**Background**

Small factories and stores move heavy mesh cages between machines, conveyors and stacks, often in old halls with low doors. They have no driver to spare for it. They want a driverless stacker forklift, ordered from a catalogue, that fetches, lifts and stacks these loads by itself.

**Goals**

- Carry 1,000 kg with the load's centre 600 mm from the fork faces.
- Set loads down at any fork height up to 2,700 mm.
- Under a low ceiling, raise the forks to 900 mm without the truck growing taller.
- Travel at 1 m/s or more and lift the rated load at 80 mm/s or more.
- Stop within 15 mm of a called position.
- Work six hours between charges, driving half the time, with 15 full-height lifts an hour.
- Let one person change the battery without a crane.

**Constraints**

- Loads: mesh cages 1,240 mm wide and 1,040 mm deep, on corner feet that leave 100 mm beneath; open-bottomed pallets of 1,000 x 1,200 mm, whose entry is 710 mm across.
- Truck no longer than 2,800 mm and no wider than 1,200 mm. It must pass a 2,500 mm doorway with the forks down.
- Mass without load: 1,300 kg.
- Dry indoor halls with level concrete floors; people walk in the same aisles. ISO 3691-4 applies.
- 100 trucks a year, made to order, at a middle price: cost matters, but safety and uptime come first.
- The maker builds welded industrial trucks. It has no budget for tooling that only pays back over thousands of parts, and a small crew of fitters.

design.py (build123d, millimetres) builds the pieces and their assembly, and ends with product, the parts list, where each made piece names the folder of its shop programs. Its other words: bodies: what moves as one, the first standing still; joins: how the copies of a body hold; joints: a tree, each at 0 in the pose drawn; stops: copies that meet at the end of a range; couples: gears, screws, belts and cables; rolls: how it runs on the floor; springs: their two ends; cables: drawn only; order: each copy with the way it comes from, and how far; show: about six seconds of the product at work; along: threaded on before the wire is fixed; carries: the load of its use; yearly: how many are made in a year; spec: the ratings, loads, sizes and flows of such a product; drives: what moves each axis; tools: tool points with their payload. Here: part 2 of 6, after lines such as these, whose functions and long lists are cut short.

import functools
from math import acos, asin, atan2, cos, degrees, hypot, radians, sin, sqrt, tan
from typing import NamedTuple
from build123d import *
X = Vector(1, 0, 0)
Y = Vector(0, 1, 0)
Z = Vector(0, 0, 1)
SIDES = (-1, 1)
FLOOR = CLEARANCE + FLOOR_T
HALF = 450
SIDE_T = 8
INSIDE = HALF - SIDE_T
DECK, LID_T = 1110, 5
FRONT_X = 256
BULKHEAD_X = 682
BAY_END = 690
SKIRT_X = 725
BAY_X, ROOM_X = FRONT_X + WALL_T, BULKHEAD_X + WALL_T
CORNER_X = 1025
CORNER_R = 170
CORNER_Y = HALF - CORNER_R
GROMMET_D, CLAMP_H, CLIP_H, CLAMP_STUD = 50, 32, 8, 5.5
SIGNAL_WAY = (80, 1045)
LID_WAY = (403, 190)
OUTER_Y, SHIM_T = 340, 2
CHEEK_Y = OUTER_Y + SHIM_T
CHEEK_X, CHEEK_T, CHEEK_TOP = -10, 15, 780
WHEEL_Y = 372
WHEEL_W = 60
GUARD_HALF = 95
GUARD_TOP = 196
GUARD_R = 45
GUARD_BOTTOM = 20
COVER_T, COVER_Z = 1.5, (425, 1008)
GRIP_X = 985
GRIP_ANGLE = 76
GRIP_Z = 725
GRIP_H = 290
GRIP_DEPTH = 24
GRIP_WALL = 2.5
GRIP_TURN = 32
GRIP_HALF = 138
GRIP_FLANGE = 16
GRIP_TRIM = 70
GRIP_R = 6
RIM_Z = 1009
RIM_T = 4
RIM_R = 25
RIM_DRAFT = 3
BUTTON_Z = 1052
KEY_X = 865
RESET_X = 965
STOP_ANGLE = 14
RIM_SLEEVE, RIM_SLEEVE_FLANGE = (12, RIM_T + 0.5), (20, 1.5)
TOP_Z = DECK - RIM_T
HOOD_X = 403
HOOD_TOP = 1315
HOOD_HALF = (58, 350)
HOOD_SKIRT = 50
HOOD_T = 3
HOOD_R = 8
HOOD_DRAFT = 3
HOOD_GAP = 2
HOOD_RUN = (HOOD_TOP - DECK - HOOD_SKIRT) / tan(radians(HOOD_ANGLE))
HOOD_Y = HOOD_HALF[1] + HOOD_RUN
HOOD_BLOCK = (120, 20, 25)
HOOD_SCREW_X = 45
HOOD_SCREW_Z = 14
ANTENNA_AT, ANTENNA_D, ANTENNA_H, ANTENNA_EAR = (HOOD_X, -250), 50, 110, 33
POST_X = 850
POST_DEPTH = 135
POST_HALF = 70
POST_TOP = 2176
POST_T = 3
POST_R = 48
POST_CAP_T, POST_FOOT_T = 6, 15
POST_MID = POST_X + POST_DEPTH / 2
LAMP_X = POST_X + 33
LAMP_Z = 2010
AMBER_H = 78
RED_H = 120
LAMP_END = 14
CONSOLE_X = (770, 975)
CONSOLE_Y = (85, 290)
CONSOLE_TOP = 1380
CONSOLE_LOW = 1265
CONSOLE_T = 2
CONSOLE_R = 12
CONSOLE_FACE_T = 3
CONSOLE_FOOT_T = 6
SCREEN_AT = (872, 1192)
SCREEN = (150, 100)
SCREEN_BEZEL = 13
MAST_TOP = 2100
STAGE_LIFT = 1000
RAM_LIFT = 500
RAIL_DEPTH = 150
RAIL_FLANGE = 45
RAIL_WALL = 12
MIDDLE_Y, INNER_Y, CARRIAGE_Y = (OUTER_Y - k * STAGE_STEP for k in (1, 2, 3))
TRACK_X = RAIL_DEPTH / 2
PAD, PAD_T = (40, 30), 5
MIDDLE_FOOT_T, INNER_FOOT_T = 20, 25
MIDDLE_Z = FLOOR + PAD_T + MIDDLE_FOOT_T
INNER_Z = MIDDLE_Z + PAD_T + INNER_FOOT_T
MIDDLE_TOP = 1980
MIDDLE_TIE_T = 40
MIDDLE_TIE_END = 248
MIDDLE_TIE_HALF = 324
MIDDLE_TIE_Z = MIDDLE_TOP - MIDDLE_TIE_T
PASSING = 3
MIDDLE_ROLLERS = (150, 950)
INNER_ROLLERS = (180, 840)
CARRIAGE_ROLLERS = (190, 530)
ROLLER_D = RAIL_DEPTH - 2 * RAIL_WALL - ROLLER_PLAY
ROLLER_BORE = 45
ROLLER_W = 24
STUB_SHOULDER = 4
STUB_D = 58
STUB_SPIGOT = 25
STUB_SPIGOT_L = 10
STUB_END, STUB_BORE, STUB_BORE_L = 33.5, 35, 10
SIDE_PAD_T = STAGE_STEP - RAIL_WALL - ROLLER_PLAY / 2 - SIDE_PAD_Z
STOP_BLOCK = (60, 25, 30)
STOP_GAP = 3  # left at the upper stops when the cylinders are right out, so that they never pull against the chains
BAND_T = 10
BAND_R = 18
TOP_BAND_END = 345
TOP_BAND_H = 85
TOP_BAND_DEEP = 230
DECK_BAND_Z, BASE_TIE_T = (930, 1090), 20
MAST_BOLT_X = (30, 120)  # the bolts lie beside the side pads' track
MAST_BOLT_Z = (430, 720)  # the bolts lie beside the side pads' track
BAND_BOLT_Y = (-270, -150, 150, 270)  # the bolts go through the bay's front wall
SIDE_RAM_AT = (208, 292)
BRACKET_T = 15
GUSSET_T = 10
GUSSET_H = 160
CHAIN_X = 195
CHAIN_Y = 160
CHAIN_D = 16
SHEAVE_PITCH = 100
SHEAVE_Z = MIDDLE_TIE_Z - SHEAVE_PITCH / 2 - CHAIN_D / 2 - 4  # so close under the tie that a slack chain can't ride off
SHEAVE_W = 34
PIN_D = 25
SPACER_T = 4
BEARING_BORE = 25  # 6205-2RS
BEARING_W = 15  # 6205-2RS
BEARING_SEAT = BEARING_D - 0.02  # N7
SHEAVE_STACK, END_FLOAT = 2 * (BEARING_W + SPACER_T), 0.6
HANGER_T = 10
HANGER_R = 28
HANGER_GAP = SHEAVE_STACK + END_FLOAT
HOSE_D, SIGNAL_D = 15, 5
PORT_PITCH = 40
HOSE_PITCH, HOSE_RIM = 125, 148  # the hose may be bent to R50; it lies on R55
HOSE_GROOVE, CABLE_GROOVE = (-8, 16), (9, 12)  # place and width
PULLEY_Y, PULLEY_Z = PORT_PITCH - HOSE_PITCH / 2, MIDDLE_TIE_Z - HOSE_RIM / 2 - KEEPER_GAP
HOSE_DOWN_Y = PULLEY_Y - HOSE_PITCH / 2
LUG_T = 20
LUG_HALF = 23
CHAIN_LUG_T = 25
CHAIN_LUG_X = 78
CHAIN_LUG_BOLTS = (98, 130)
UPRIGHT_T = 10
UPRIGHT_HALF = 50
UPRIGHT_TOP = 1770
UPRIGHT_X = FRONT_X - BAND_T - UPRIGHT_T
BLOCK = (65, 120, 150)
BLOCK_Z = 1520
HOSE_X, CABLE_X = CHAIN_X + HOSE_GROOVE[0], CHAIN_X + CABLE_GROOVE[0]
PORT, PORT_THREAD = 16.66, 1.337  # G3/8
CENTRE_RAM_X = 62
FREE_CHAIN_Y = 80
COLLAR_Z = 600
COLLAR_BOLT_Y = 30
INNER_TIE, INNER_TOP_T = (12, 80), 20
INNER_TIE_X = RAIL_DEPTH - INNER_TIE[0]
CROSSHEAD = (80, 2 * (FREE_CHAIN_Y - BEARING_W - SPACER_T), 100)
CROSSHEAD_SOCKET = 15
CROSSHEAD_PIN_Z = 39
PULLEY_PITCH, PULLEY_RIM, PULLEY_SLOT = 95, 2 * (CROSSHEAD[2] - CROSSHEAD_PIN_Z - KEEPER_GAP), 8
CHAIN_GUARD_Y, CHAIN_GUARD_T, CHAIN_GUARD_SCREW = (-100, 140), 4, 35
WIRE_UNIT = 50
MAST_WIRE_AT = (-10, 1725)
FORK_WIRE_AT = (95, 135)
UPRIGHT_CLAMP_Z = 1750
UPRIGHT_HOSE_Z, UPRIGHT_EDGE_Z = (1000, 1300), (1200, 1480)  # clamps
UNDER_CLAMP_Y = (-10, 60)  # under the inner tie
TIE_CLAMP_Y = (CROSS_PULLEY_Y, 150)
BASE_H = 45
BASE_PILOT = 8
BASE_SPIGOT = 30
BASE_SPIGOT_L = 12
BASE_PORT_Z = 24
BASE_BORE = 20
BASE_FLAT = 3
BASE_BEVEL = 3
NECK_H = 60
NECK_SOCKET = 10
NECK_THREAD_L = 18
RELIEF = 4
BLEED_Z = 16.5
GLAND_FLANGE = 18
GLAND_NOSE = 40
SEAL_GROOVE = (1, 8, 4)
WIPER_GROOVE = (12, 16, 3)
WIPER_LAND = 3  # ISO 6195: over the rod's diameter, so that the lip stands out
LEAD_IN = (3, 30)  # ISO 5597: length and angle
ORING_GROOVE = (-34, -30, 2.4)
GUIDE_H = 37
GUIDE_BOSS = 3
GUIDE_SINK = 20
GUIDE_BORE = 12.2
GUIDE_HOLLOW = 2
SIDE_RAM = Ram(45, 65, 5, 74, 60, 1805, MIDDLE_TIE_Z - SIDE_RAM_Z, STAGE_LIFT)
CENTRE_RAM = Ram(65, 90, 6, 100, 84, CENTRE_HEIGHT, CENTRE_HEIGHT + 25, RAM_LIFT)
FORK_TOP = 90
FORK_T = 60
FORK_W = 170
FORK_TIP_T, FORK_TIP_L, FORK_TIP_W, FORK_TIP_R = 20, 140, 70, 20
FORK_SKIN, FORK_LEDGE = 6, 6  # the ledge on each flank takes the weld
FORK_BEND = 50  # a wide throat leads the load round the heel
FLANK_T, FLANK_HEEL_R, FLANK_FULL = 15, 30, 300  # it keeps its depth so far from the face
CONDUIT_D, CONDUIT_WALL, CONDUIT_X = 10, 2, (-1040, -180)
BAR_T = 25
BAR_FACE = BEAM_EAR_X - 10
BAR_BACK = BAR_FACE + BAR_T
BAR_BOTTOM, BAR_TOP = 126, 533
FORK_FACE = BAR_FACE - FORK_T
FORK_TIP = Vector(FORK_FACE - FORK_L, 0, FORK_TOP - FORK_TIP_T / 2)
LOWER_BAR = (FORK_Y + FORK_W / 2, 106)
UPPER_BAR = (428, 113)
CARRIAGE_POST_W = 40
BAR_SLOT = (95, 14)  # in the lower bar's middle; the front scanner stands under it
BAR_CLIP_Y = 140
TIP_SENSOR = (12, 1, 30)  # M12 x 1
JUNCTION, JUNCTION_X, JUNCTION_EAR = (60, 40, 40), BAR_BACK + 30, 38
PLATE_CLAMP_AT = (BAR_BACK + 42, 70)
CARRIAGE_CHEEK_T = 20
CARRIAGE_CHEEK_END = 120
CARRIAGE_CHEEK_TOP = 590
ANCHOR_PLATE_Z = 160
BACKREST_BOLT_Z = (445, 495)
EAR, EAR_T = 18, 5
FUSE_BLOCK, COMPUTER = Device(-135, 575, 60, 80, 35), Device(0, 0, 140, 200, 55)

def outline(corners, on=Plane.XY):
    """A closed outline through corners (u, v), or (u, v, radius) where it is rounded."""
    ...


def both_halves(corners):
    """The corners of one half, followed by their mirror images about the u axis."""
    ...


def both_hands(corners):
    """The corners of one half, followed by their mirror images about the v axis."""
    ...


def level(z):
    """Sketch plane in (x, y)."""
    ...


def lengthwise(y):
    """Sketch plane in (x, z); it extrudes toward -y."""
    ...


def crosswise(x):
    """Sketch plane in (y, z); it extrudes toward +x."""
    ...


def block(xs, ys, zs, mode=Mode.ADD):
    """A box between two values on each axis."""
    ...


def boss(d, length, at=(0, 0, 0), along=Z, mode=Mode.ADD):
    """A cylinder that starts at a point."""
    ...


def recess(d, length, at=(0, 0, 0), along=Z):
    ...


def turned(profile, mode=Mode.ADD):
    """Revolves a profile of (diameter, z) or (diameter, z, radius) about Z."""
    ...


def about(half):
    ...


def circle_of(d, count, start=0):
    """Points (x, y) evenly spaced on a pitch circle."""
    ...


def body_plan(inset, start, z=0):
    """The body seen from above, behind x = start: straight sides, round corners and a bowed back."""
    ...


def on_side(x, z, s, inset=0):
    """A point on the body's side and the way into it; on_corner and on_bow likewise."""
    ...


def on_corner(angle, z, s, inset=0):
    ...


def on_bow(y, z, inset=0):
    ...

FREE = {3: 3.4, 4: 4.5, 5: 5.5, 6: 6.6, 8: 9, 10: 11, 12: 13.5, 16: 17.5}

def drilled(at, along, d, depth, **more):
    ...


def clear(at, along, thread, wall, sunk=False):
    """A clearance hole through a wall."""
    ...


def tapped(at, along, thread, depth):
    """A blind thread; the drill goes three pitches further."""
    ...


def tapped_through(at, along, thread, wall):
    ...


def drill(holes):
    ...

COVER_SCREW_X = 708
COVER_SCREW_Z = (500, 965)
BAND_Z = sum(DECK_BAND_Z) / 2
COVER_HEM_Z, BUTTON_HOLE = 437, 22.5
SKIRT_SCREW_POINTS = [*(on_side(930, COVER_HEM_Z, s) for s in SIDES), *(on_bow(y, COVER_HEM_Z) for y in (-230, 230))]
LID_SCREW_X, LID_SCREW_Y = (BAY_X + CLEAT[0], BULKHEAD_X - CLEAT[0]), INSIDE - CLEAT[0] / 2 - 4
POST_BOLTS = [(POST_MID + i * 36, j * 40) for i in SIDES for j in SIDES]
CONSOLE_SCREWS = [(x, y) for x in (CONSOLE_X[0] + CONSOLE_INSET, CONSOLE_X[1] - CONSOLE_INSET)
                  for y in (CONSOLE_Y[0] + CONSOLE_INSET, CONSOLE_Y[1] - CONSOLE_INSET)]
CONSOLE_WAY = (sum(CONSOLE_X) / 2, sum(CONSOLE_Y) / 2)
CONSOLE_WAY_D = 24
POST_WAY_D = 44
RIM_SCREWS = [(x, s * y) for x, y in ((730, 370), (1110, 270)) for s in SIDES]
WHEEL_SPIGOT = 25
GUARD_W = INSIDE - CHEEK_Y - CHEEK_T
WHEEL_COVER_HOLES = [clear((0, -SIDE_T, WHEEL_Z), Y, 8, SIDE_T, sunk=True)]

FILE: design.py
def make_wheel_cover():
    gap = 0.5
    with BuildPart() as part:
        extrude(outline(both_hands([(GUARD_HALF - gap, GUARD_BOTTOM, GUARD_R + 15), (GUARD_HALF - gap, GUARD_TOP - gap, GUARD_R)]), lengthwise(0)),
                SIDE_T, dir=-Y)
        drill(WHEEL_COVER_HOLES)
    return part.part


AXLE_SHOULDER, AXLE_L = WHEEL_Y - CHEEK_Y - CHEEK_T, GUARD_W - 0.2
WHEEL_AXLE_HOLES = [tapped((0, 0, AXLE_L), -Z, 8, 20)]
RING_SEAT = 33  # bears on a 6205's inner ring only


def make_wheel_axle():
    seat, spigot = BEARING_BORE - 0.01, WHEEL_SPIGOT - 0.1
    with BuildPart() as part:
        turned([(0, -12), (spigot - 2, -12), (spigot, -11), (spigot, 0), (44, 0), (44, AXLE_SHOULDER - 3), (RING_SEAT, AXLE_SHOULDER - 3),
                (RING_SEAT, AXLE_SHOULDER), (seat, AXLE_SHOULDER), (seat, AXLE_L - 1), (seat - 2, AXLE_L), (0, AXLE_L)])
        drill(WHEEL_AXLE_HOLES)
    return part.part


def sleeve(d, bore, length, edge=0.4):
    with BuildPart() as part:
        boss(d, length)
        recess(bore, length)
        chamfer(part.edges().filter_by(GeomType.CIRCLE), edge)
    return part.part


def dowel(d, length, edge=1):
    with BuildPart() as part:
        turned([(0, 0), (d - 2 * edge, 0), (d, edge), (d, length - edge), (d - 2 * edge, length), (0, length)])
    return part.part


INNER_SLEEVE_L, OUTER_SLEEVE_L = WHEEL_W - 2 * BEARING_W, INSIDE - WHEEL_Y - WHEEL_W


def make_inner_sleeve():
    return sleeve(RING_SEAT, BEARING_BORE + 0.3, INNER_SLEEVE_L)


def make_outer_sleeve():
    return sleeve(RING_SEAT, BEARING_BORE + 0.3, OUTER_SLEEVE_L)


# ================================================================ covers, post and console
COVER_POINTS = [*(on_side(COVER_SCREW_X, z, s) for s in SIDES for z in COVER_SCREW_Z), *SKIRT_SCREW_POINTS]


def grip_sector(z, wall=0):
    """The part of a corner between a line across the side and a radius."""
    far, angle = 2 * CORNER_R, radians(GRIP_ANGLE)
    with BuildSketch() as sector:
        add(outline([(GRIP_X, CORNER_Y), (CORNER_X, CORNER_Y), (CORNER_X + far * sin(angle), CORNER_Y + far * cos(angle)),
                     (CORNER_X + far, CORNER_Y + far), (GRIP_X, CORNER_Y + far)]))
        if wall:
            offset(amount=wall, kind=Kind.INTERSECTION)
    return level(z) * sector.sketch


def make_rear_cover():
    with BuildPart() as part:
        extrude(body_plan(-COVER_T, BAY_END, COVER_Z[0]), COVER_Z[1] - COVER_Z[0], dir=Z)
        extrude(body_plan(0, BULKHEAD_X, COVER_Z[0]), COVER_Z[1] - COVER_Z[0], dir=Z, mode=Mode.SUBTRACT)
        window = grip_sector(GRIP_Z)
        for sector in (window, window.mirror(Plane.XZ)):
            extrude(sector, GRIP_H / 2, both=True, mode=Mode.SUBTRACT)
        for at, inward in COVER_POINTS:
            recess(6, 4 * COVER_T, at - inward * 2 * COVER_T, inward)
    return part.part


GRIP_AT, GRIP_WAY = on_corner(GRIP_TURN, 0, 1)
GRIP_PLACE = Location(Plane(GRIP_AT, x_dir=GRIP_WAY.cross(Z), z_dir=GRIP_WAY))


def is_sharp(solid, edge):
    first, second = (face.normal_at(edge @ 0.5) for face in solid.faces() if edge in face.edges())
    return first.dot(second) < 0.99


def grip_form(wall, beyond=0):
    """The solid in front of the pocket's visible face (wall 0) or its back; z runs into the body, from the middle of its corner."""
    half, reach = GRIP_H / 2 + wall, 100
    draft = reach * tan(radians(RIM_DRAFT))
    with BuildPart() as plug:
        extrude(outline(both_hands([(half + draft, -reach), (half - draft, reach)]), crosswise(0)), 2 * reach, both=True)
        extrude(GRIP_PLACE.inverse() * grip_sector(0, wall), GRIP_H, both=True, mode=Mode.INTERSECT)
        extrude(GRIP_PLACE.inverse() * body_plan(-GRIP_DEPTH, SKIRT_X), GRIP_H, both=True, mode=Mode.INTERSECT)
        extrude(GRIP_PLACE.inverse() * body_plan(GRIP_DEPTH + wall, SKIRT_X), GRIP_H, both=True, mode=Mode.SUBTRACT)
        fillet([edge for edge in plug.edges() if is_sharp(plug.part, edge)], GRIP_R + wall)
    with BuildPart() as part:
        block(about(GRIP_HALF + beyond), about(GRIP_H / 2 + GRIP_FLANGE + beyond), (-40, reach))
        extrude(GRIP_PLACE.inverse() * body_plan(wall, SKIRT_X), GRIP_H, both=True, mode=Mode.SUBTRACT)
        add(plug.part)
    return part.part


def make_grip_pocket():
    """The recess in each corner of the rear cover, with a flange that is bonded behind the window."""
    with BuildPart() as part:
        add(grip_form(GRIP_WALL))
        add(grip_form(0, 10), mode=Mode.SUBTRACT)
        block(about(GRIP_HALF), about(GRIP_H), (0, GRIP_TRIM), Mode.INTERSECT)
    return part.part


def on_rim(point):
    """The same point on the rim's drafted wall, and the way square into it."""
    at, inward = point
    draft = radians(RIM_DRAFT)
    return at + inward * (at.Z - RIM_Z) * tan(draft), inward * cos(draft) - Z * sin(draft)


KEY_POINTS = [on_rim(on_side(KEY_X, BUTTON_Z, s)) for s in SIDES]
RESET_POINTS = [on_rim(on_side(RESET_X, BUTTON_Z, s)) for s in SIDES]
STOP_POINTS = [on_rim(on_corner(STOP_ANGLE, BUTTON_Z, s)) for s in SIDES]
BUZZER_POINT = on_rim(on_bow(0, BUTTON_Z))
RIM_SCREW_HOLES = [drilled((*point, DECK), -Z, RIM_SLEEVE[0] + 2, RIM_T + 1) for point in RIM_SCREWS]  # the rim grows with heat
RIM_HOLES = [*(drilled(*point, BUTTON_HOLE, RIM_T + 2) for point in (*KEY_POINTS, *RESET_POINTS, *STOP_POINTS, BUZZER_POINT)), *RIM_SCREW_HOLES,
             *(drilled((*point, DECK), -Z, 6.6, RIM_T + 1) for point in CONSOLE_SCREWS), drilled((*CONSOLE_WAY, DECK), -Z, CONSOLE_WAY_D, RIM_T + 1)]


def post_plan(inset, front_r=0):
    """The post's section: flat toward the mast, rounded behind."""
    front = (POST_X + inset, POST_HALF - inset, *([front_r] if front_r else []))
    return both_halves([front, (POST_X + POST_DEPTH - inset, POST_HALF - inset, POST_R - inset)])


def rim_form(wall, below=0):
    """The solid under the rim's outer face (wall 0) or inner face, drawn on past its open front."""
    draft = radians(RIM_DRAFT)
    with BuildPart() as part:
        extrude(body_plan(wall / cos(draft) - below * tan(draft), BAY_END - 2 * RIM_R - 20, RIM_Z - below), DECK - wall - RIM_Z + below, dir=Z,
                taper=RIM_DRAFT)
        fillet(part.faces().sort_by(Axis.Z)[-1].edges(), RIM_R - wall)
    return part.part


RIM_OPENING = post_plan(-2, 6)


def make_rim():
    with BuildPart() as part:
        add(rim_form(0))
        add(rim_form(RIM_T, 5), mode=Mode.SUBTRACT)
        split(bisect_by=crosswise(BAY_END + 0.5), keep=Keep.TOP)
        extrude(outline(RIM_OPENING, level(DECK)), 2 * RIM_T, both=True, mode=Mode.SUBTRACT)
        drill(RIM_HOLES)
    return part.part


def ears(device):
    """The two screws of a device, in its own frame."""
    return [(0, s * (device.height + EAR) / 2) for s in SIDES]


LID_SCREW_HOLES = [clear((x, s * LID_SCREW_Y, DECK), -Z, 6, LID_T) for s in SIDES for x in LID_SCREW_X]
LID_COMPUTER_HOLES = [tapped_through((HOOD_X + u, v, DECK), -Z, 5, LID_T) for u, v in ears(COMPUTER)]
LID_ANTENNA_HOLES = [tapped_through((ANTENNA_AT[0] + k * ANTENNA_EAR, ANTENNA_AT[1], DECK), -Z, 4, LID_T) for k in SIDES]
LID_HOLES = LID_SCREW_HOLES + LID_COMPUTER_HOLES + LID_ANTENNA_HOLES


def make_deck_lid():
    with BuildPart() as part:
        block((FRONT_X, ROOM_X - 0.5), about(INSIDE - 0.5), (DECK - LID_T, DECK))
        recess(GROMMET_D, LID_T, (*LID_WAY, DECK - LID_T))
        drill(LID_HOLES)
    return part.part


HOOD_SLOPE = tan(radians(HOOD_DRAFT))
HOOD_WAY = Vector(0, 1, -HOOD_SLOPE).normalized()
HOOD_BLOCK_Y = HOOD_Y - HOOD_T / HOOD_WAY.Y
HOOD_BLOCK_HOLES = [tapped((k * HOOD_SCREW_X, HOOD_SCREW_Z * HOOD_SLOPE, HOOD_SCREW_Z), HOOD_WAY, 5, 12) for k in SIDES]
HOOD_HOLES = [drilled(Vector(hole.at.X, s * (hole.at.Y - HOOD_BLOCK_Y), hole.at.Z) - way * HOOD_T, way, 6, HOOD_T + 1)
              for s in SIDES for way in [Vector(0, s * HOOD_WAY.Y, HOOD_WAY.Z)] for hole in HOOD_BLOCK_HOLES]


def make_hood_block():
    """Its outer face leans with the hood's skirt"""
    length, width, height = HOOD_BLOCK
    with BuildPart() as part:
        extrude(outline([(0, 0), (width, 0), (width, height), (height * HOOD_SLOPE, height)], crosswise(0)), length / 2, both=True)
        drill(HOOD_BLOCK_HOLES)
    return part.part


def folded(plane, half, angle, radius, thickness):
    """Adds a bend along the plane's x axis, away from its normal, and returns the plane of the flange beyond it."""
    hinge = Axis(plane.origin - plane.z_dir * radius, -plane.x_dir)
    edge = Plane(plane.origin, x_dir=plane.x_dir, z_dir=-plane.y_dir)
    revolve(outline(both_hands([(half, -thickness), (half, 0)]), edge), hinge, angle)
    out = plane.z_dir.rotate(Axis((0, 0, 0), hinge.direction), angle)
    return Plane(hinge.position + out * radius, x_dir=plane.x_dir, z_dir=out)


def hood_form(wall, below=0):
    """The solid under the hood's outer face (wall 0) or inner face: a top, four facets and their skirts, with round edges."""
    low = -below - 2 * HOOD_R
    with BuildPart() as part:
        for half, plane, mode in ((HOOD_HALF[0], lengthwise(0), Mode.ADD), (HOOD_HALF[1], crosswise(0), Mode.INTERSECT)):
            with BuildSketch(plane):
                add(outline(both_hands([*((half + HOOD_RUN - z * HOOD_SLOPE, z) for z in (low, HOOD_SKIRT)), (half, HOOD_TOP - DECK)])))
                offset(amount=-HOOD_R, kind=Kind.INTERSECTION)
            extrude(amount=HALF, both=True, mode=mode)
        offset(amount=HOOD_R - wall)
        split(bisect_by=level(-below), keep=Keep.TOP)
    return part.part


def make_hood():
    """Of plastic, so that the antenna under it reaches the site's network; the gap under its edge lets air in to the computer."""
    with BuildPart() as part:
        add(hood_form(0, -HOOD_GAP))
        add(hood_form(HOOD_T, 5), mode=Mode.SUBTRACT)
        drill(HOOD_HOLES)
    return part.part


POST_L = POST_TOP - POST_CAP_T - TOP_Z
LAMP_HALF = RED_H / 2 + AMBER_H + LAMP_END
LAMP_SCREW = LAMP_HALF - LAMP_END / 2
POST_LAMP_HOLES = [tapped_through((LAMP_X, s * POST_HALF, LAMP_Z + k * LAMP_SCREW), -s * Y, 3, POST_T) for s in SIDES for k in SIDES]


def make_post_shell():
    with BuildPart() as part:
        extrude(outline(post_plan(0), level(TOP_Z)), POST_L, dir=Z)
        extrude(outline(post_plan(POST_T), level(TOP_Z)), POST_L, dir=Z, mode=Mode.SUBTRACT)
        block((POST_X, POST_X + POST_T), about(POST_HALF - POST_T), (TOP_Z, POST_TOP), Mode.SUBTRACT)
        recess(20, 2 * POST_HALF, (LAMP_X, -POST_HALF, LAMP_Z), Y)  # lamp leads
        drill(POST_LAMP_HOLES)
    return part.part


def make_post_front():
    with BuildPart() as part:
        block((POST_X, POST_X + POST_T), about(POST_HALF - POST_T), (TOP_Z, TOP_Z + POST_L))
    return part.part


POST_FOOT_HOLES = [tapped_through((*point, TOP_Z), Z, 10, POST_FOOT_T) for point in POST_BOLTS]


def make_post_foot():
    with BuildPart() as part:
        extrude(outline(post_plan(POST_T + 0.2, 3), level(TOP_Z)), POST_FOOT_T, dir=Z)
        recess(POST_WAY_D, POST_FOOT_T, (POST_MID, 0, TOP_Z))
        drill(POST_FOOT_HOLES)
    return part.part


LASER_D = 75
LASER_H = 58
LASER_FLANGE_T = 3
LASER_SCREWS = circle_of(90, 3)
POST_CAP_HOLES = [tapped_through((POST_MID + x, y, POST_TOP), -Z, 4, POST_CAP_T) for x, y in LASER_SCREWS]


def make_post_cap():
    with BuildPart() as part:
        extrude(outline(post_plan(0), level(POST_TOP - POST_CAP_T)), POST_CAP_T, dir=Z)
        recess(30, POST_CAP_T, (POST_MID, 0, POST_TOP - POST_CAP_T))
        drill(POST_CAP_HOLES)
    return part.part


SCREEN_SCREWS = [(i * (SCREEN[0] + SCREEN_BEZEL) / 2, j * (SCREEN[1] + SCREEN_BEZEL) / 2) for i in SIDES for j in SIDES]


SCREEN_HOLES = [tapped_through((SCREEN_AT[0] + u, CONSOLE_FACE_T, SCREEN_AT[1] + v), -Y, 3, CONSOLE_FACE_T) for u, v in SCREEN_SCREWS]
CONSOLE_FOOT_HOLES = [tapped_through((*point, DECK), Z, 5, CONSOLE_FOOT_T) for point in CONSOLE_SCREWS]


def console_profile(inset):
    """The block beside the post, seen from the side: high behind, and stepped down toward the mast."""
    (front, back), radius = CONSOLE_X, CONSOLE_R + CONSOLE_T
    with BuildSketch() as profile:
        add(outline([(front, DECK - inset), (back, DECK - inset), (back, CONSOLE_TOP, radius), (POST_X + 30, CONSOLE_TOP, radius),
                     (POST_X + 15, CONSOLE_LOW, CONSOLE_R), (front, CONSOLE_LOW, radius)]))
        if inset:
            offset(amount=-inset, kind=Kind.INTERSECTION)
    return lengthwise(0) * profile.sketch


def make_console_shell():
    with BuildPart() as part:
        extrude(console_profile(0), CONSOLE_Y[1] - CONSOLE_Y[0], dir=Y)
        extrude(console_profile(CONSOLE_T), CONSOLE_Y[1] - CONSOLE_Y[0], dir=Y, mode=Mode.SUBTRACT)
    return part.part


def make_console_back():
    with BuildPart() as part:
        extrude(console_profile(CONSOLE_T), CONSOLE_T, dir=Y)
    return part.part


def make_console_face():
    """The touch screen sits in it."""
    with BuildPart() as part:
        extrude(console_profile(CONSOLE_T), CONSOLE_FACE_T, dir=Y)
        with BuildSketch(lengthwise(CONSOLE_FACE_T)):
            with Locations(SCREEN_AT):
                Rectangle(SCREEN[0] + 1, SCREEN[1] + 1)
        extrude(amount=CONSOLE_FACE_T, mode=Mode.SUBTRACT)
        drill(SCREEN_HOLES)
    return part.part


def make_console_foot():
    with BuildPart() as part:
        block((CONSOLE_X[0] + CONSOLE_T, CONSOLE_X[1] - CONSOLE_T), (CONSOLE_Y[0] + CONSOLE_T, CONSOLE_Y[1] - CONSOLE_FACE_T),
              (DECK, DECK + CONSOLE_FOOT_T))
        recess(2 * GROMMET_D, CONSOLE_FOOT_T, (*CONSOLE_WAY, DECK))
        drill(CONSOLE_FOOT_HOLES)
    return part.part

# ================================================================ mast frames
def mast_rail(bottom, top, holes):
    """A rolled channel. The back of its web lies on y = 0 and its flanges point to +y."""
    with BuildPart() as part:
        with BuildSketch(level(bottom)):
            Rectangle(RAIL_DEPTH, RAIL_FLANGE, align=(Align.CENTER, Align.MIN))
            with Locations((0, RAIL_WALL)):
                Rectangle(RAIL_DEPTH - 2 * RAIL_WALL, RAIL_FLANGE, align=(Align.CENTER, Align.MIN), mode=Mode.SUBTRACT)
        extrude(amount=top - bottom)
        drill(holes)
    return part.part


def stub_holes(heights, x=0, wall=RAIL_WALL):
    return [drilled((x, 0, z), Y, STUB_SPIGOT, wall + 1) for z in heights]


STOP_SCREW_X = (-16, 16)
INNER_STOP_Z = INNER_ROLLERS[1] + STAGE_LIFT + ROLLER_D / 2 + STOP_GAP + STOP_BLOCK[2] / 2
CARRIAGE_STOP_Z = CARRIAGE_ROLLERS[1] + 2 * RAM_LIFT + ROLLER_D / 2 + STOP_GAP + STOP_BLOCK[2] / 2
MIDDLE_STOP_HOLES = [clear((x, 0, INNER_STOP_Z), Y, 8, RAIL_WALL, sunk=True) for x in STOP_SCREW_X]
INNER_STOP_HOLES = [clear((x, 0, CARRIAGE_STOP_Z), Y, 8, RAIL_WALL, sunk=True) for x in STOP_SCREW_X]
OUTER_RAIL_HOLES = [tapped_through((x - TRACK_X, 0, z), Y, 12, RAIL_WALL) for z in MAST_BOLT_Z for x in MAST_BOLT_X]
MIDDLE_RAIL_HOLES = stub_holes(MIDDLE_ROLLERS) + MIDDLE_STOP_HOLES
INNER_RAIL_HOLES = stub_holes(INNER_ROLLERS) + INNER_STOP_HOLES


def make_outer_rail():
    return mast_rail(FLOOR, MAST_TOP, OUTER_RAIL_HOLES)


def make_middle_rail():
    return mast_rail(MIDDLE_Z, MIDDLE_TOP, MIDDLE_RAIL_HOLES)


def make_inner_rail():
    return mast_rail(INNER_Z, MAST_TOP, INNER_RAIL_HOLES)


def make_base_tie():
    """Joins the outer rails at the floor and seats the side cylinders"""
    flange = OUTER_Y - RAIL_FLANGE
    with BuildPart() as part:
        extrude(outline(both_halves([(RAIL_DEPTH + PASSING, flange), (RAIL_DEPTH, flange), (RAIL_DEPTH, OUTER_Y - 2),
                                     (FRONT_X - 6, OUTER_Y - 2, 10)]), level(FLOOR)), BASE_TIE_T, dir=Z)
        for s in SIDES:
            recess(BASE_SPIGOT + 0.6, BASE_TIE_T, (SIDE_RAM_AT[0], s * SIDE_RAM_AT[1], FLOOR))
    return part.part


def band(end, bottom, top):
    """A strap bent round behind the outer rails."""
    with BuildPart() as part:
        extrude(outline(both_halves([(RAIL_DEPTH, OUTER_Y), (end, OUTER_Y, BAND_R + BAND_T)]), level(bottom)), top - bottom, dir=Z)
        extrude(outline(both_halves([(0, OUTER_Y - BAND_T), (end - BAND_T, OUTER_Y - BAND_T, BAND_R)]), level(bottom)), top - bottom, dir=Z,
                mode=Mode.SUBTRACT)
    return part.part


DECK_BAND_HOLES = [tapped_through((FRONT_X, y, BAND_Z), -X, 10, BAND_T) for y in BAND_BOLT_Y]


def make_deck_band():
    with BuildPart() as part:
        add(band(FRONT_X, *DECK_BAND_Z))
        recess(GROMMET_D, BAND_T, (FRONT_X, *SIGNAL_WAY), -X)
        drill(DECK_BAND_HOLES)
    return part.part


def make_top_band():
    """Its ends are deep gussets on the rails."""
    low, high, bend = MAST_TOP - TOP_BAND_DEEP, MAST_TOP - TOP_BAND_H, TOP_BAND_END - BAND_R - BAND_T
    with BuildPart() as part:
        add(band(TOP_BAND_END, low, MAST_TOP))
        extrude(outline([(bend - 55, low), (bend - 6, low + 70, 40), (bend - 6, high), (TOP_BAND_END + 1, high), (TOP_BAND_END + 1, low)],
                        lengthwise(0)), OUTER_Y + 1, both=True, mode=Mode.SUBTRACT)
    return part.part


def make_cylinder_bracket():
    """Steadies a side cylinder under its neck."""
    (x, y), ring = SIDE_RAM_AT, SIDE_RAM.tube / 2 + 15
    with BuildPart() as part:
        extrude(outline([(RAIL_DEPTH, y + 4), (RAIL_DEPTH + 5, y + 4), (RAIL_DEPTH + 5, y - ring, 10), (x + ring, y - ring, 30),
                         (x + ring, y + ring, 30), (RAIL_DEPTH, y + ring)]), BRACKET_T, dir=Z)
        recess(SIDE_RAM.tube + 1, BRACKET_T, (x, y, 0))
    return part.part


def lug(start, end, thickness, holes):
    """A strap from x = start to end whose round end holds a chain anchor."""
    with BuildPart() as part:
        extrude(outline(both_halves([(start, LUG_HALF), (end, LUG_HALF, LUG_HALF - 5)])), thickness, dir=Z)
        drill(holes)
    return part.part


ANCHOR_LUG_HOLES = [clear((CHAIN_X, 0, LUG_T), -Z, 16, LUG_T)]
LUG_BOLT_HOLES = [clear((x, 0, CHAIN_LUG_T), -Z, 12, CHAIN_LUG_T) for x in CHAIN_LUG_BOLTS]
CHAIN_LUG_HOLES = [*LUG_BOLT_HOLES, clear((CHAIN_X, 0, CHAIN_LUG_T), -Z, 16, CHAIN_LUG_T)]


def make_anchor_lug():
    return lug(FRONT_X - BAND_T, CHAIN_X - LUG_HALF, LUG_T, ANCHOR_LUG_HOLES)


def make_chain_lug():
    return lug(CHAIN_LUG_X, CHAIN_X + LUG_HALF, CHAIN_LUG_T, CHAIN_LUG_HOLES)


BLOCK_BOLT_Z, WIRE_EAR = (BLOCK_Z + 25, BLOCK_Z + BLOCK[2] - 25), WIRE_UNIT / 2 + 8
UPRIGHT_BLOCK_HOLES = [clear((UPRIGHT_X + UPRIGHT_T, 0, z), -X, 8, UPRIGHT_T) for z in BLOCK_BOLT_Z]
UPRIGHT_WIRE_HOLES = [tapped_through((UPRIGHT_X, MAST_WIRE_AT[0], MAST_WIRE_AT[1] + k * WIRE_EAR), X, 4, UPRIGHT_T) for k in SIDES]
UPRIGHT_CLAMP_HOLES = [tapped_through((UPRIGHT_X, PORT_PITCH, UPRIGHT_CLAMP_Z), X, 6, UPRIGHT_T),
                       *(tapped((UPRIGHT_X + UPRIGHT_T / 2, UPRIGHT_HALF, z), -Y, 6, 10) for z in UPRIGHT_EDGE_Z)]
UPRIGHT_HOSE_HOLES = [tapped_through((UPRIGHT_X, k * PORT_PITCH, z), X, 6, UPRIGHT_T) for z in UPRIGHT_HOSE_Z for k in (-1, 0, 1)]
UPRIGHT_HOLES = UPRIGHT_BLOCK_HOLES + UPRIGHT_WIRE_HOLES + UPRIGHT_CLAMP_HOLES + UPRIGHT_HOSE_HOLES


def make_upright():
    with BuildPart() as part:
        block((UPRIGHT_X, UPRIGHT_X + UPRIGHT_T), about(UPRIGHT_HALF), (DECK_BAND_Z[0] + 15, UPRIGHT_TOP))
        drill(UPRIGHT_HOLES)
    return part.part


def port(at, along):
    """A G3/8 port."""
    return tapped(at, along, PORT, 14)


GALLERY_Z, GALLERY_D = BLOCK_Z + BLOCK[2] / 2, 10
BLOCK_PORTS = [*(port((HOSE_X, k * PORT_PITCH, BLOCK_Z), Z) for k in (-1, 0, 1)), port((HOSE_X, PORT_PITCH, BLOCK_Z + BLOCK[2]), -Z)]
BLOCK_PLUG = port((HOSE_X, BLOCK[1] / 2, GALLERY_Z), -Y)._replace(depth=13, tap_depth=10)
BLOCK_BORES = [drilled(BLOCK_PLUG.at, -Y, GALLERY_D + 4, BLOCK[1] / 2 + PORT_PITCH + 7),
               *(drilled(h.at, h.along, GALLERY_D, BLOCK[2] / 2 - 2) for h in BLOCK_PORTS)]
BLOCK_HOLES = [*BLOCK_PORTS, BLOCK_PLUG, *BLOCK_BORES, *(tapped((UPRIGHT_X, 0, z), -X, 8, 20) for z in BLOCK_BOLT_Z)]

def make_valve_block():
    """Shares the pump's oil between the side cylinders and the free-lift hose."""
    with BuildPart() as part:
        block((UPRIGHT_X - BLOCK[0], UPRIGHT_X), about(BLOCK[1] / 2), (BLOCK_Z, BLOCK_Z + BLOCK[2]))
        drill(BLOCK_HOLES)
    return part.part


def make_middle_foot():
    with BuildPart() as part:
        block((0, RAIL_DEPTH), about(MIDDLE_Y), (MIDDLE_Z - MIDDLE_FOOT_T, MIDDLE_Z))
    return part.part


MIDDLE_TIE_HOLES = [clear((SIDE_RAM_AT[0], s * SIDE_RAM_AT[1], MIDDLE_TOP), -Z, 16, MIDDLE_TIE_T) for s in SIDES]


def make_middle_tie():
    """The side plungers push under its ends, and the chain sheaves hang from it."""
    free, flange = RAIL_DEPTH + PASSING + 2, MIDDLE_Y - RAIL_FLANGE
    with BuildPart() as part:
        extrude(outline(both_halves([(free, flange), (RAIL_DEPTH, flange), (RAIL_DEPTH, MIDDLE_Y), (free, MIDDLE_Y), (free, MIDDLE_TIE_HALF),
                                     (MIDDLE_TIE_END, MIDDLE_TIE_HALF, 30)]), level(MIDDLE_TIE_Z)), MIDDLE_TIE_T, dir=Z)
        drill(MIDDLE_TIE_HOLES)
    return part.part


def make_middle_gusset():
    low = MIDDLE_TIE_Z - GUSSET_H
    with BuildPart() as part:
        extrude(outline([(RAIL_DEPTH, low), (RAIL_DEPTH + 50, low, 10), (MIDDLE_TIE_END - 15, MIDDLE_TIE_Z - 50, 40),
                         (MIDDLE_TIE_END - 15, MIDDLE_TIE_Z), (RAIL_DEPTH, MIDDLE_TIE_Z)], lengthwise(0)), GUSSET_T / 2, both=True)
    return part.part


HANGER_HOLE = PIN_D + 0.4


def hanger(z):
    with BuildPart() as part:
        with BuildSketch(crosswise(-HANGER_T / 2)):
            Circle(HANGER_R)
            Rectangle(2 * HANGER_R, MIDDLE_TIE_Z - z, align=(Align.CENTER, Align.MIN))
            Circle(HANGER_HOLE / 2, mode=Mode.SUBTRACT)
        extrude(amount=HANGER_T)
    return part.part


def make_hanger():
    return hanger(SHEAVE_Z)


def make_pulley_hanger():
    return hanger(PULLEY_Z)


INNER_CHAIN_Y, OUTER_CHAIN_Y = CHAIN_Y - SHEAVE_PITCH / 2, CHAIN_Y + SHEAVE_PITCH / 2
INNER_FOOT_HOLES = [tapped_through((x, s * INNER_CHAIN_Y, INNER_Z), -Z, 12, INNER_FOOT_T) for s in SIDES for x in CHAIN_LUG_BOLTS]


def make_inner_foot():
    with BuildPart() as part:
        block((0, RAIL_DEPTH), about(INNER_Y), (INNER_Z - INNER_FOOT_T, INNER_Z))
        recess(BASE_SPIGOT + 0.6, INNER_FOOT_T, (CENTRE_RAM_X, 0, INNER_Z), -Z)
        drill(INNER_FOOT_HOLES)
    return part.part


COLLAR_MID = COLLAR_Z + LUG_T / 2
INNER_TIE_Z = COLLAR_MID - INNER_TIE[1] / 2
TIE_COLLAR_HOLES = [clear((RAIL_DEPTH, s * COLLAR_BOLT_Y, COLLAR_MID), -X, 8, INNER_TIE[0], sunk=True) for s in SIDES]
TIE_CLAMP_HOLES = [tapped_through((INNER_TIE_X, y, COLLAR_MID), X, 6, INNER_TIE[0]) for y in TIE_CLAMP_Y]
UNDER_CLAMP_HOLES = [tapped((INNER_TIE_X + INNER_TIE[0] / 2, y, INNER_TIE_Z), Z, 6, 10) for y in UNDER_CLAMP_Y]
TWIN_CLAMP_HOLES = [tapped_through((RAIL_DEPTH, HOSE_DOWN_Y, COLLAR_MID), -X, 6, INNER_TIE[0])]
INNER_TIE_HOLES = TIE_COLLAR_HOLES + TIE_CLAMP_HOLES + UNDER_CLAMP_HOLES + TWIN_CLAMP_HOLES


def make_inner_tie():
    with BuildPart() as part:
        block((INNER_TIE_X, RAIL_DEPTH), about(INNER_Y - RAIL_FLANGE), (INNER_TIE_Z, INNER_TIE_Z + INNER_TIE[1]))
        drill(INNER_TIE_HOLES)
    return part.part


INNER_TOP_Z = MAST_TOP - INNER_TOP_T
INNER_TOP_HOLES = [tapped((FORK_WIRE_AT[0] + k * WIRE_EAR, FORK_WIRE_AT[1], INNER_TOP_Z), Z, 4, 10) for k in SIDES]


def make_inner_top():
    """Reaches forward between the rails, and leaves room to slide the carriage in from above."""
    tongue = CARRIAGE_Y - CARRIAGE_CHEEK_T - 5
    with BuildPart() as part:
        extrude(outline(both_halves([(50, tongue, 10), (RAIL_DEPTH, tongue, 8), (RAIL_DEPTH, INNER_Y), (RAIL_DEPTH + 28, INNER_Y, 8)]),
                        level(INNER_TOP_Z)), INNER_TOP_T, dir=Z)
        drill(INNER_TOP_HOLES)
    return part.part


# ================================================================ rollers, stops and sheaves
STUB_GROOVE, STUB_GROOVE_W, STUB_CLIP_T = 42.5, 1.85, 1.75  # DIN 471, 45 x 1.75
STUB_GROOVE_Z = STUB_SHOULDER + ROLLER_W


def make_roller_stub():
    """A circlip holds the roller on it; the side pad sits in its end."""
    spigot, seat, floor = STUB_SPIGOT - 0.1, ROLLER_BORE - 0.02, STUB_END - STUB_BORE_L
    with BuildPart() as part:
        turned([(0, -STUB_SPIGOT_L), (spigot - 2, -STUB_SPIGOT_L), (spigot, 1 - STUB_SPIGOT_L), (spigot, 0), (STUB_D, 0), (STUB_D, STUB_SHOULDER),
                (seat, STUB_SHOULDER), (seat, STUB_END - 0.5), (seat - 1, STUB_END), (STUB_BORE + 1, STUB_END), (STUB_BORE, STUB_END - 0.5),
                (STUB_BORE, floor), (0, floor)])
        add(ring(STUB_GROOVE, ROLLER_BORE, STUB_GROOVE_W, STUB_GROOVE_Z), mode=Mode.SUBTRACT)
    return part.part


def make_side_pad():
    """Pressed into the stub, it guides the stage sideways on the next rail's web, and has 4 mm to wear."""
    return dowel(STUB_BORE + 0.1, SIDE_PAD_T)


STOP_BLOCK_HOLES = [tapped_through((x, 0, 0), Y, 8, STOP_BLOCK[1]) for x in STOP_SCREW_X]


def make_stop_block():
    with BuildPart() as part:
        Box(*STOP_BLOCK, align=(Align.CENTER, Align.MIN, Align.CENTER))
        drill(STOP_BLOCK_HOLES)
    return part.part


def make_stop_pad():
    with BuildPart() as part:
        with BuildSketch():
            RectangleRounded(*PAD, 5)
        extrude(amount=PAD_T)
    return part.part


SHEAVE_TREAD = SHEAVE_PITCH - CHAIN_D
SHEAVE_RIM = SHEAVE_PITCH + 4
SHEAVE_GROOVE = 24


def make_sheave():
    """For a BL534 leaf chain; two 6205 bearings are pressed in against its lip."""
    end, groove = SHEAVE_W / 2, SHEAVE_GROOVE / 2
    with BuildPart() as part:
        turned([(46, -end), (SHEAVE_RIM - 2, -end), (SHEAVE_RIM, 1 - end), (SHEAVE_RIM, -groove), (SHEAVE_TREAD, -groove), (SHEAVE_TREAD, groove),
                (SHEAVE_RIM, groove), (SHEAVE_RIM, end - 1), (SHEAVE_RIM - 2, end), (BEARING_SEAT + 2, end), (BEARING_SEAT, end - 1),
                (BEARING_SEAT, -BEARING_W), (46, -BEARING_W)])
    return part.part


PULLEY_W = SHEAVE_STACK - 0.2


def make_pulley():
    """Takes the carriage's signal cable over the crosshead."""
    with BuildPart() as part:
        add(sleeve(PULLEY_RIM, PIN_D + 0.2, PULLEY_W).moved(Pos(0, 0, -PULLEY_W / 2)))
        add(ring(PULLEY_PITCH - SIGNAL_D, PULLEY_RIM, PULLEY_SLOT, -PULLEY_SLOT / 2), mode=Mode.SUBTRACT)
    return part.part


HOSE_BED = HOSE_PITCH - HOSE_D + HOSE_GROOVE[1]  # the diameter on which the round groove's centre lies


def make_hose_pulley():
    """A round groove for the free-lift hose and a flat one for two signal cables; the tie above it is their keeper."""
    with BuildPart() as part:
        add(sleeve(HOSE_RIM, PIN_D + 0.2, PULLEY_W).moved(Pos(0, 0, -PULLEY_W / 2)))
        for (z, width), bottom in ((HOSE_GROOVE, HOSE_BED), (CABLE_GROOVE, HOSE_PITCH - SIGNAL_D)):
            add(ring(bottom, HOSE_RIM, width, z - width / 2), mode=Mode.SUBTRACT)
        with Locations((0, 0, HOSE_GROOVE[0])):
            Torus(HOSE_BED / 2, HOSE_GROOVE[1] / 2, mode=Mode.SUBTRACT)
    return part.part


def make_spacer():
    return sleeve(RING_SEAT, PIN_D + 0.3, SPACER_T)


CLIP_GROOVE = 23.9  # DIN 471, 25 x 1.2
CLIP_GROOVE_W = 1.3  # DIN 471, 25 x 1.2
CLIP_T = 1.2  # DIN 471, 25 x 1.2
PIN_HEAD = (34, 5)  # diameter and height
PIN_TAIL = 5  # beyond the grip
HANGER_WIDTH = HANGER_GAP + 2 * HANGER_T
SHEAVE_GRIP = HANGER_WIDTH + END_FLOAT
CROSS_STACK = CROSSHEAD[1] + 3 * SHEAVE_STACK + SPACER_T
CROSS_GRIP = CROSS_STACK + END_FLOAT / 2


def headed_pin(grip):
    """Its head stands on z = 0; a circlip holds it beyond the grip."""
    d, end = PIN_D - 0.01, -grip - PIN_TAIL
    with BuildPart() as part:
        turned([(0, end), (d - 2, end), (d, end + 1), (d, 0), (PIN_HEAD[0], 0), (PIN_HEAD[0], PIN_HEAD[1] - 1), (PIN_HEAD[0] - 2, PIN_HEAD[1]),
                (0, PIN_HEAD[1])])
        turned([(CLIP_GROOVE, -grip), (PIN_D, -grip), (PIN_D, -grip - CLIP_GROOVE_W), (CLIP_GROOVE, -grip - CLIP_GROOVE_W)], Mode.SUBTRACT)
    return part.part


def make_sheave_pin():
    return headed_pin(SHEAVE_GRIP)


def make_cross_pin():
    return headed_pin(CROSS_GRIP)


CROSSHEAD_BORE, CROSSHEAD_PIN_BORE = CENTRE_RAM.rod + 0.1, PIN_D + 0.03
CROSSHEAD_HOLES = [tapped_through((CROSSHEAD[0] / 2, 0, CROSSHEAD_SOCKET / 2), -X, 6, (CROSSHEAD[0] - CROSSHEAD_BORE) / 2),
                   *(tapped((0, s * CHAIN_GUARD_SCREW, CROSSHEAD[2]), -Z, 8, 16) for s in SIDES)]


def make_crosshead():
    with BuildPart() as part:
        Box(*CROSSHEAD, align=(Align.CENTER, Align.CENTER, Align.MIN))
        turned([(0, 0), (CROSSHEAD_BORE + 2, 0), (CROSSHEAD_BORE, 1), (CROSSHEAD_BORE, CROSSHEAD_SOCKET), (0, CROSSHEAD_SOCKET)], Mode.SUBTRACT)
        recess(CROSSHEAD_PIN_BORE, CROSSHEAD[1], (0, -CROSSHEAD[1] / 2, CROSSHEAD_PIN_Z), Y)
        drill(CROSSHEAD_HOLES)
    return part.part


def make_chain_guard():
    """Lies on the crosshead, close over the chains and the pulley's rim, so that neither chain nor cable can leave its groove."""
    with BuildPart() as part:
        with BuildSketch():
            with Locations((0, sum(CHAIN_GUARD_Y) / 2)):
                RectangleRounded(CROSSHEAD[0], CHAIN_GUARD_Y[1] - CHAIN_GUARD_Y[0], 10)
            with Locations(*((0, s * CHAIN_GUARD_SCREW) for s in SIDES)):
                Circle(FREE[8] / 2, mode=Mode.SUBTRACT)
        extrude(amount=CHAIN_GUARD_T)
    return part.part


# ================================================================ lift cylinders
def base_holes(ram):
    flat, top = ram.tube / 2 - BASE_FLAT, BASE_H + BASE_PILOT
    return [port((flat, 0, BASE_PORT_Z), -X)._replace(depth=flat - 5), drilled((0, 0, top), -Z, BASE_BORE, top - BASE_PORT_Z + 6)]


def ram_base(ram):
    """Welded into the barrel, in a bevel that the seam fills flush; its port lies on a flat."""
    pilot, top = ram.bore - 0.5, BASE_H + BASE_PILOT
    with BuildPart() as part:
        turned([(0, -BASE_SPIGOT_L), (BASE_SPIGOT - 2, -BASE_SPIGOT_L), (BASE_SPIGOT, 1 - BASE_SPIGOT_L), (BASE_SPIGOT, 0), (ram.tube - 1, 0),
                (ram.tube - 1, BASE_H - BASE_BEVEL), (ram.tube - 1 - 2 * BASE_BEVEL, BASE_H), (pilot, BASE_H), (pilot, top - 1), (pilot - 2, top),
                (0, top)])
        block((ram.tube / 2 - BASE_FLAT, ram.tube), about(ram.tube), (0, BASE_H), Mode.SUBTRACT)
        drill(base_holes(ram))
    return part.part


def ram_barrel(ram):
    with BuildPart() as part:
        with BuildSketch(level(BASE_H)):
            Circle(ram.tube / 2)
            Circle(ram.bore / 2, mode=Mode.SUBTRACT)
        extrude(amount=ram.neck_z + NECK_SOCKET - BASE_H)
    return part.part


BLEED_THREAD_L = 5.5
BLEED_SEAT = 7.2
BLEED_WAY = 2


def neck_holes(ram):
    """The bleed screw's thread and cone seat, and the way to it from under the gland."""
    at = (-ram.neck / 2, 0, BLEED_Z)
    return [tapped(at, X, 5, BLEED_THREAD_L)._replace(depth=BLEED_SEAT), drilled(at, X, BLEED_WAY, (ram.neck - ram.bore) / 2 + 1)]


def ram_neck(ram):
    """Welded on the barrel's top: a socket, the O-ring's bore with its lead-in, and the gland's thread."""
    socket, seal, relief = ram.tube + 0.3, ram.bore + 1, NECK_H - NECK_THREAD_L - RELIEF
    with BuildPart() as part:
        turned([(socket + 1, 0), (ram.neck - 2, 0), (ram.neck, 1), (ram.neck, NECK_H), (ram.thread, NECK_H), (ram.thread, relief + RELIEF),
                (ram.thread + 0.6, relief + RELIEF), (ram.thread + 0.6, relief), (seal + 1.4, relief), (seal, relief - 3), (seal, NECK_SOCKET),
                (socket, NECK_SOCKET), (socket, 0.5)])
        drill(neck_holes(ram))
    return part.part


def gland_holes(ram):
    """For a pin spanner."""
    return [drilled((x, y, GLAND_FLANGE), -Z, 5, 5) for x, y in circle_of(ram.neck - 11, 2)]


def ram_gland(ram):
    """Guides the plunger and carries rod seal, wiper and O-ring; the guide ring stops against its nose."""
    bore, nose, thread_end = ram.rod + 0.1, ram.bore + 0.9, 1 - NECK_THREAD_L
    with BuildPart() as part:
        turned([(bore + 1, -GLAND_NOSE), (nose - 1, -GLAND_NOSE), (nose, 1 - GLAND_NOSE), (nose, thread_end), (ram.thread - 2, thread_end),
                (ram.thread, thread_end + 1), (ram.thread, -RELIEF), (ram.thread - 2.4, -RELIEF), (ram.thread - 2.4, 0), (ram.neck, 0),
                (ram.neck, GLAND_FLANGE - 1), (ram.neck - 2, GLAND_FLANGE), (bore, GLAND_FLANGE), (bore, 0.5 - GLAND_NOSE)])
        for low, high, depth in (SEAL_GROOVE, WIPER_GROOVE):
            recess(ram.rod + 2 * depth, high - low, (0, 0, low))
        recess(ram.rod + WIPER_LAND, GLAND_FLANGE, (0, 0, WIPER_GROOVE[0]))
        low, high, depth = ORING_GROOVE
        turned([(ram.bore + 1 - 2 * depth, low), (ram.thread, low), (ram.thread, high), (ram.bore + 1 - 2 * depth, high)], Mode.SUBTRACT)
        drill(gland_holes(ram))
    return part.part


def guide_holes(ram):
    """They let the oil past."""
    return [drilled((x, y, GUIDE_HOLLOW), Z, 6, GUIDE_H - 1) for x, y in circle_of(ram.bore - 15, 3)]


def ram_guide(ram):
    """Centred by its screw's shank. Its underside is hollow, so that the oil reaches the plunger when it stands on the base."""
    d, top, hollow = ram.bore - 0.6, GUIDE_H + GUIDE_BOSS, ram.bore - 8
    with BuildPart() as part:
        turned([(20, GUIDE_HOLLOW), (hollow, GUIDE_HOLLOW), (hollow, 0), (d - 2, 0), (d, 1), (d, GUIDE_H), (28, GUIDE_H), (28, top),
                (GUIDE_BORE, top), (GUIDE_BORE, GUIDE_SINK), (20, GUIDE_SINK)])
        drill(guide_holes(ram))
    return part.part


def plunger_holes(ram):
    foot = tapped((0, 0, ram.plunger_z), Z, 12, 25)
    return [foot, tapped((0, 0, ram.reach), -Z, 16, 26)] if ram is SIDE_RAM else [foot]


def ram_plunger(ram):
    """Cut from hardened, ground and chromed rod; a polished lead-in takes the seals over its top."""
    length, angle = LEAD_IN
    with BuildPart() as part:
        turned([(0, ram.plunger_z), (ram.rod, ram.plunger_z), (ram.rod, ram.reach - length),
                (ram.rod - 2 * length * tan(radians(angle)), ram.reach), (0, ram.reach)])
        drill(plunger_holes(ram))
    return part.part


def make_side_base():
    return ram_base(SIDE_RAM)


def make_side_barrel():
    return ram_barrel(SIDE_RAM)


def make_side_neck():
    return ram_neck(SIDE_RAM)


def make_side_gland():
    return ram_gland(SIDE_RAM)


def make_side_guide():
    return ram_guide(SIDE_RAM)


def make_side_plunger():
    return ram_plunger(SIDE_RAM)


def make_centre_base():
    return ram_base(CENTRE_RAM)


def make_centre_barrel():
    return ram_barrel(CENTRE_RAM)


def make_centre_neck():
    return ram_neck(CENTRE_RAM)


def make_centre_gland():
    return ram_gland(CENTRE_RAM)


def make_centre_guide():
    return ram_guide(CENTRE_RAM)


def make_centre_plunger():
    return ram_plunger(CENTRE_RAM)


FIXED_CHAIN_X, CARRIAGE_CHAIN_X = CENTRE_RAM_X + SHEAVE_PITCH / 2, CENTRE_RAM_X - SHEAVE_PITCH / 2
COLLAR_HOLES = [tapped((INNER_TIE_X, s * COLLAR_BOLT_Y, COLLAR_MID), -X, 8, 22) for s in SIDES]
CHAIN_GAP = FREE_CHAIN_Y - 20


def make_collar():
    """Welded on the centre barrel: it anchors the free-lift chains and is screwed to the inner tie"""
    ring, wing = CENTRE_RAM.tube / 2 + 15, FREE_CHAIN_Y + LUG_HALF
    with BuildPart() as part:
        extrude(outline(both_halves([(CENTRE_RAM_X - ring, ring, ring - 2), (FIXED_CHAIN_X - LUG_HALF, ring, 10),
                                     (FIXED_CHAIN_X - LUG_HALF, wing, 15), (INNER_TIE_X, wing)]), level(COLLAR_Z)), LUG_T, dir=Z)
        recess(CENTRE_RAM.tube + 0.4, LUG_T, (CENTRE_RAM_X, 0, COLLAR_Z))
        for s in SIDES:
            recess(FREE[16], LUG_T, (FIXED_CHAIN_X, s * FREE_CHAIN_Y, COLLAR_Z))
        drill(COLLAR_HOLES)
    return part.part


# ================================================================ carriage
CARRIAGE_CHEEK_HOLES = stub_holes(CARRIAGE_ROLLERS, TRACK_X, CARRIAGE_CHEEK_T)


def make_carriage_cheek():
    """Its lower edge is raised where it comes down over the leg beam."""
    low = INNER_Z + PAD_T
    with BuildPart() as part:
        extrude(outline([(BAR_BACK, BAR_BOTTOM), (0, BAR_BOTTOM, 20), (BAR_BOTTOM - low, low, 20), (CARRIAGE_CHEEK_END, low, 20),
                         (CARRIAGE_CHEEK_END, CARRIAGE_CHEEK_TOP, 30), (BAR_BACK, CARRIAGE_CHEEK_TOP, 30)], lengthwise(0)), CARRIAGE_CHEEK_T, dir=Y)
        drill(CARRIAGE_CHEEK_HOLES)
    return part.part


BAR_MID = BAR_FACE + BAR_T / 2
UPPER_BAR_HOLES = [tapped((BAR_MID, s * UPPER_BAR[0], z), -s * Y, 10, 22) for s in SIDES for z in BACKREST_BOLT_Z]


def make_upper_bar():
    half, height = UPPER_BAR
    with BuildPart() as part:
        block((BAR_FACE, BAR_BACK), about(half), (BAR_TOP - height, BAR_TOP))
        drill(UPPER_BAR_HOLES)
    return part.part


SENSOR_Z, SENSOR_SCREW_Y = BAR_BOTTOM + LOWER_BAR[1], 24
BAR_SENSOR_HOLES = [tapped((BAR_MID, s * SENSOR_SCREW_Y, SENSOR_Z), -Z, 4, 11) for s in SIDES]
BAR_CLIP_HOLES = [tapped((BAR_MID, s * BAR_CLIP_Y, SENSOR_Z), -Z, 6, 10) for s in SIDES]
LOWER_BAR_HOLES = BAR_SENSOR_HOLES + BAR_CLIP_HOLES


def make_lower_bar():
    with BuildPart() as part:
        extrude(outline(both_hands([(BAR_SLOT[0] / 2, BAR_BOTTOM + BAR_SLOT[1], 4), (BAR_SLOT[0] / 2, BAR_BOTTOM), (LOWER_BAR[0], BAR_BOTTOM),
                                    (LOWER_BAR[0], SENSOR_Z)]), crosswise(BAR_FACE)), BAR_T, dir=X)
        drill(LOWER_BAR_HOLES)
    return part.part


FORK_JOINT_X = FORK_TIP.X + FORK_TIP_L
FORK_UNDERSIDE = [(FORK_FACE + FORK_SKIN, BAR_TOP), (FORK_FACE + FORK_SKIN, FORK_TOP - FORK_SKIN, FORK_BEND + FORK_SKIN),
                  (FORK_JOINT_X, FORK_TOP - FORK_SKIN)]


def make_fork():
    """One strip, rolled at the heel, is the blade's top and the shank's face; with two flanks it makes a channel that covers the leg."""
    with BuildPart() as part:
        extrude(outline([*FORK_UNDERSIDE, (FORK_JOINT_X, FORK_TOP), (FORK_FACE, FORK_TOP, FORK_BEND), (FORK_FACE, BAR_TOP)], lengthwise(0)),
                FORK_W / 2 - FORK_LEDGE, both=True)
    return part.part


def make_fork_flank():
    """Blade and shank in one piece, so that no seam crosses the heel; its back is welded to both bars."""
    heel = FORK_TOP - FORK_T
    with BuildPart() as part:
        extrude(outline([*FORK_UNDERSIDE, (FORK_JOINT_X, FORK_TOP - FORK_TIP_T), (FORK_FACE - FLANK_FULL, heel, 500), (BAR_FACE, heel, FLANK_HEEL_R),
                         (BAR_FACE, BAR_TOP)], lengthwise(0)), FLANK_T / 2, both=True)
    return part.part


TIP_BORE = TIP_SENSOR[0] - TIP_SENSOR[1]
FORK_TIP_HOLES = [drilled(FORK_TIP + X * FORK_TIP_L, -X, TIP_BORE, FORK_TIP_L / 2),
                  drilled(FORK_TIP, X, TIP_BORE, FORK_TIP_L / 2 + 5, tap=TIP_SENSOR[0], tap_depth=TIP_SENSOR[2] + 4, fine=TIP_SENSOR[1])]


def make_fork_tip():
    """Solid, and drilled through for a sensor and its lead."""
    with BuildPart() as part:
        extrude(outline(both_halves([(FORK_JOINT_X, FORK_W / 2), (FORK_JOINT_X - FORK_TIP_R, FORK_W / 2, 60),
                                     (FORK_TIP.X, FORK_TIP_W / 2, FORK_TIP_R)]), level(FORK_TOP - FORK_TIP_T)), FORK_TIP_T, dir=Z)
        drill(FORK_TIP_HOLES)
    return part.part


def make_fork_conduit():
    """Shields the tip sensor's lead, in the channel's corner beside the leg"""
    with BuildPart() as part:
        with BuildSketch(crosswise(CONDUIT_X[0])):
            Circle(CONDUIT_D / 2)
            Circle(CONDUIT_D / 2 - CONDUIT_WALL, mode=Mode.SUBTRACT)
        extrude(amount=CONDUIT_X[1] - CONDUIT_X[0])
    return part.part


def make_carriage_post():
    """Closes the carriage's frame between the bars' ends."""
    with BuildPart() as part:
        block((BAR_FACE, BAR_BACK), about(CARRIAGE_POST_W / 2), (SENSOR_Z, BAR_TOP - UPPER_BAR[1]))
    return part.part


ANCHOR_PLATE_TOP = ANCHOR_PLATE_Z + LUG_T
JUNCTION_HOLES = [tapped((JUNCTION_X, s * JUNCTION_EAR, ANCHOR_PLATE_TOP), -Z, 4, 11) for s in SIDES]
PLATE_CLAMP_HOLES = [tapped((*PLATE_CLAMP_AT, ANCHOR_PLATE_TOP), -Z, 6, 11)]
ANCHOR_PLATE_HOLES = [*(clear((CARRIAGE_CHAIN_X, s * FREE_CHAIN_Y, ANCHOR_PLATE_TOP), -Z, 16, LUG_T) for s in SIDES), *JUNCTION_HOLES,
                      *PLATE_CLAMP_HOLES]
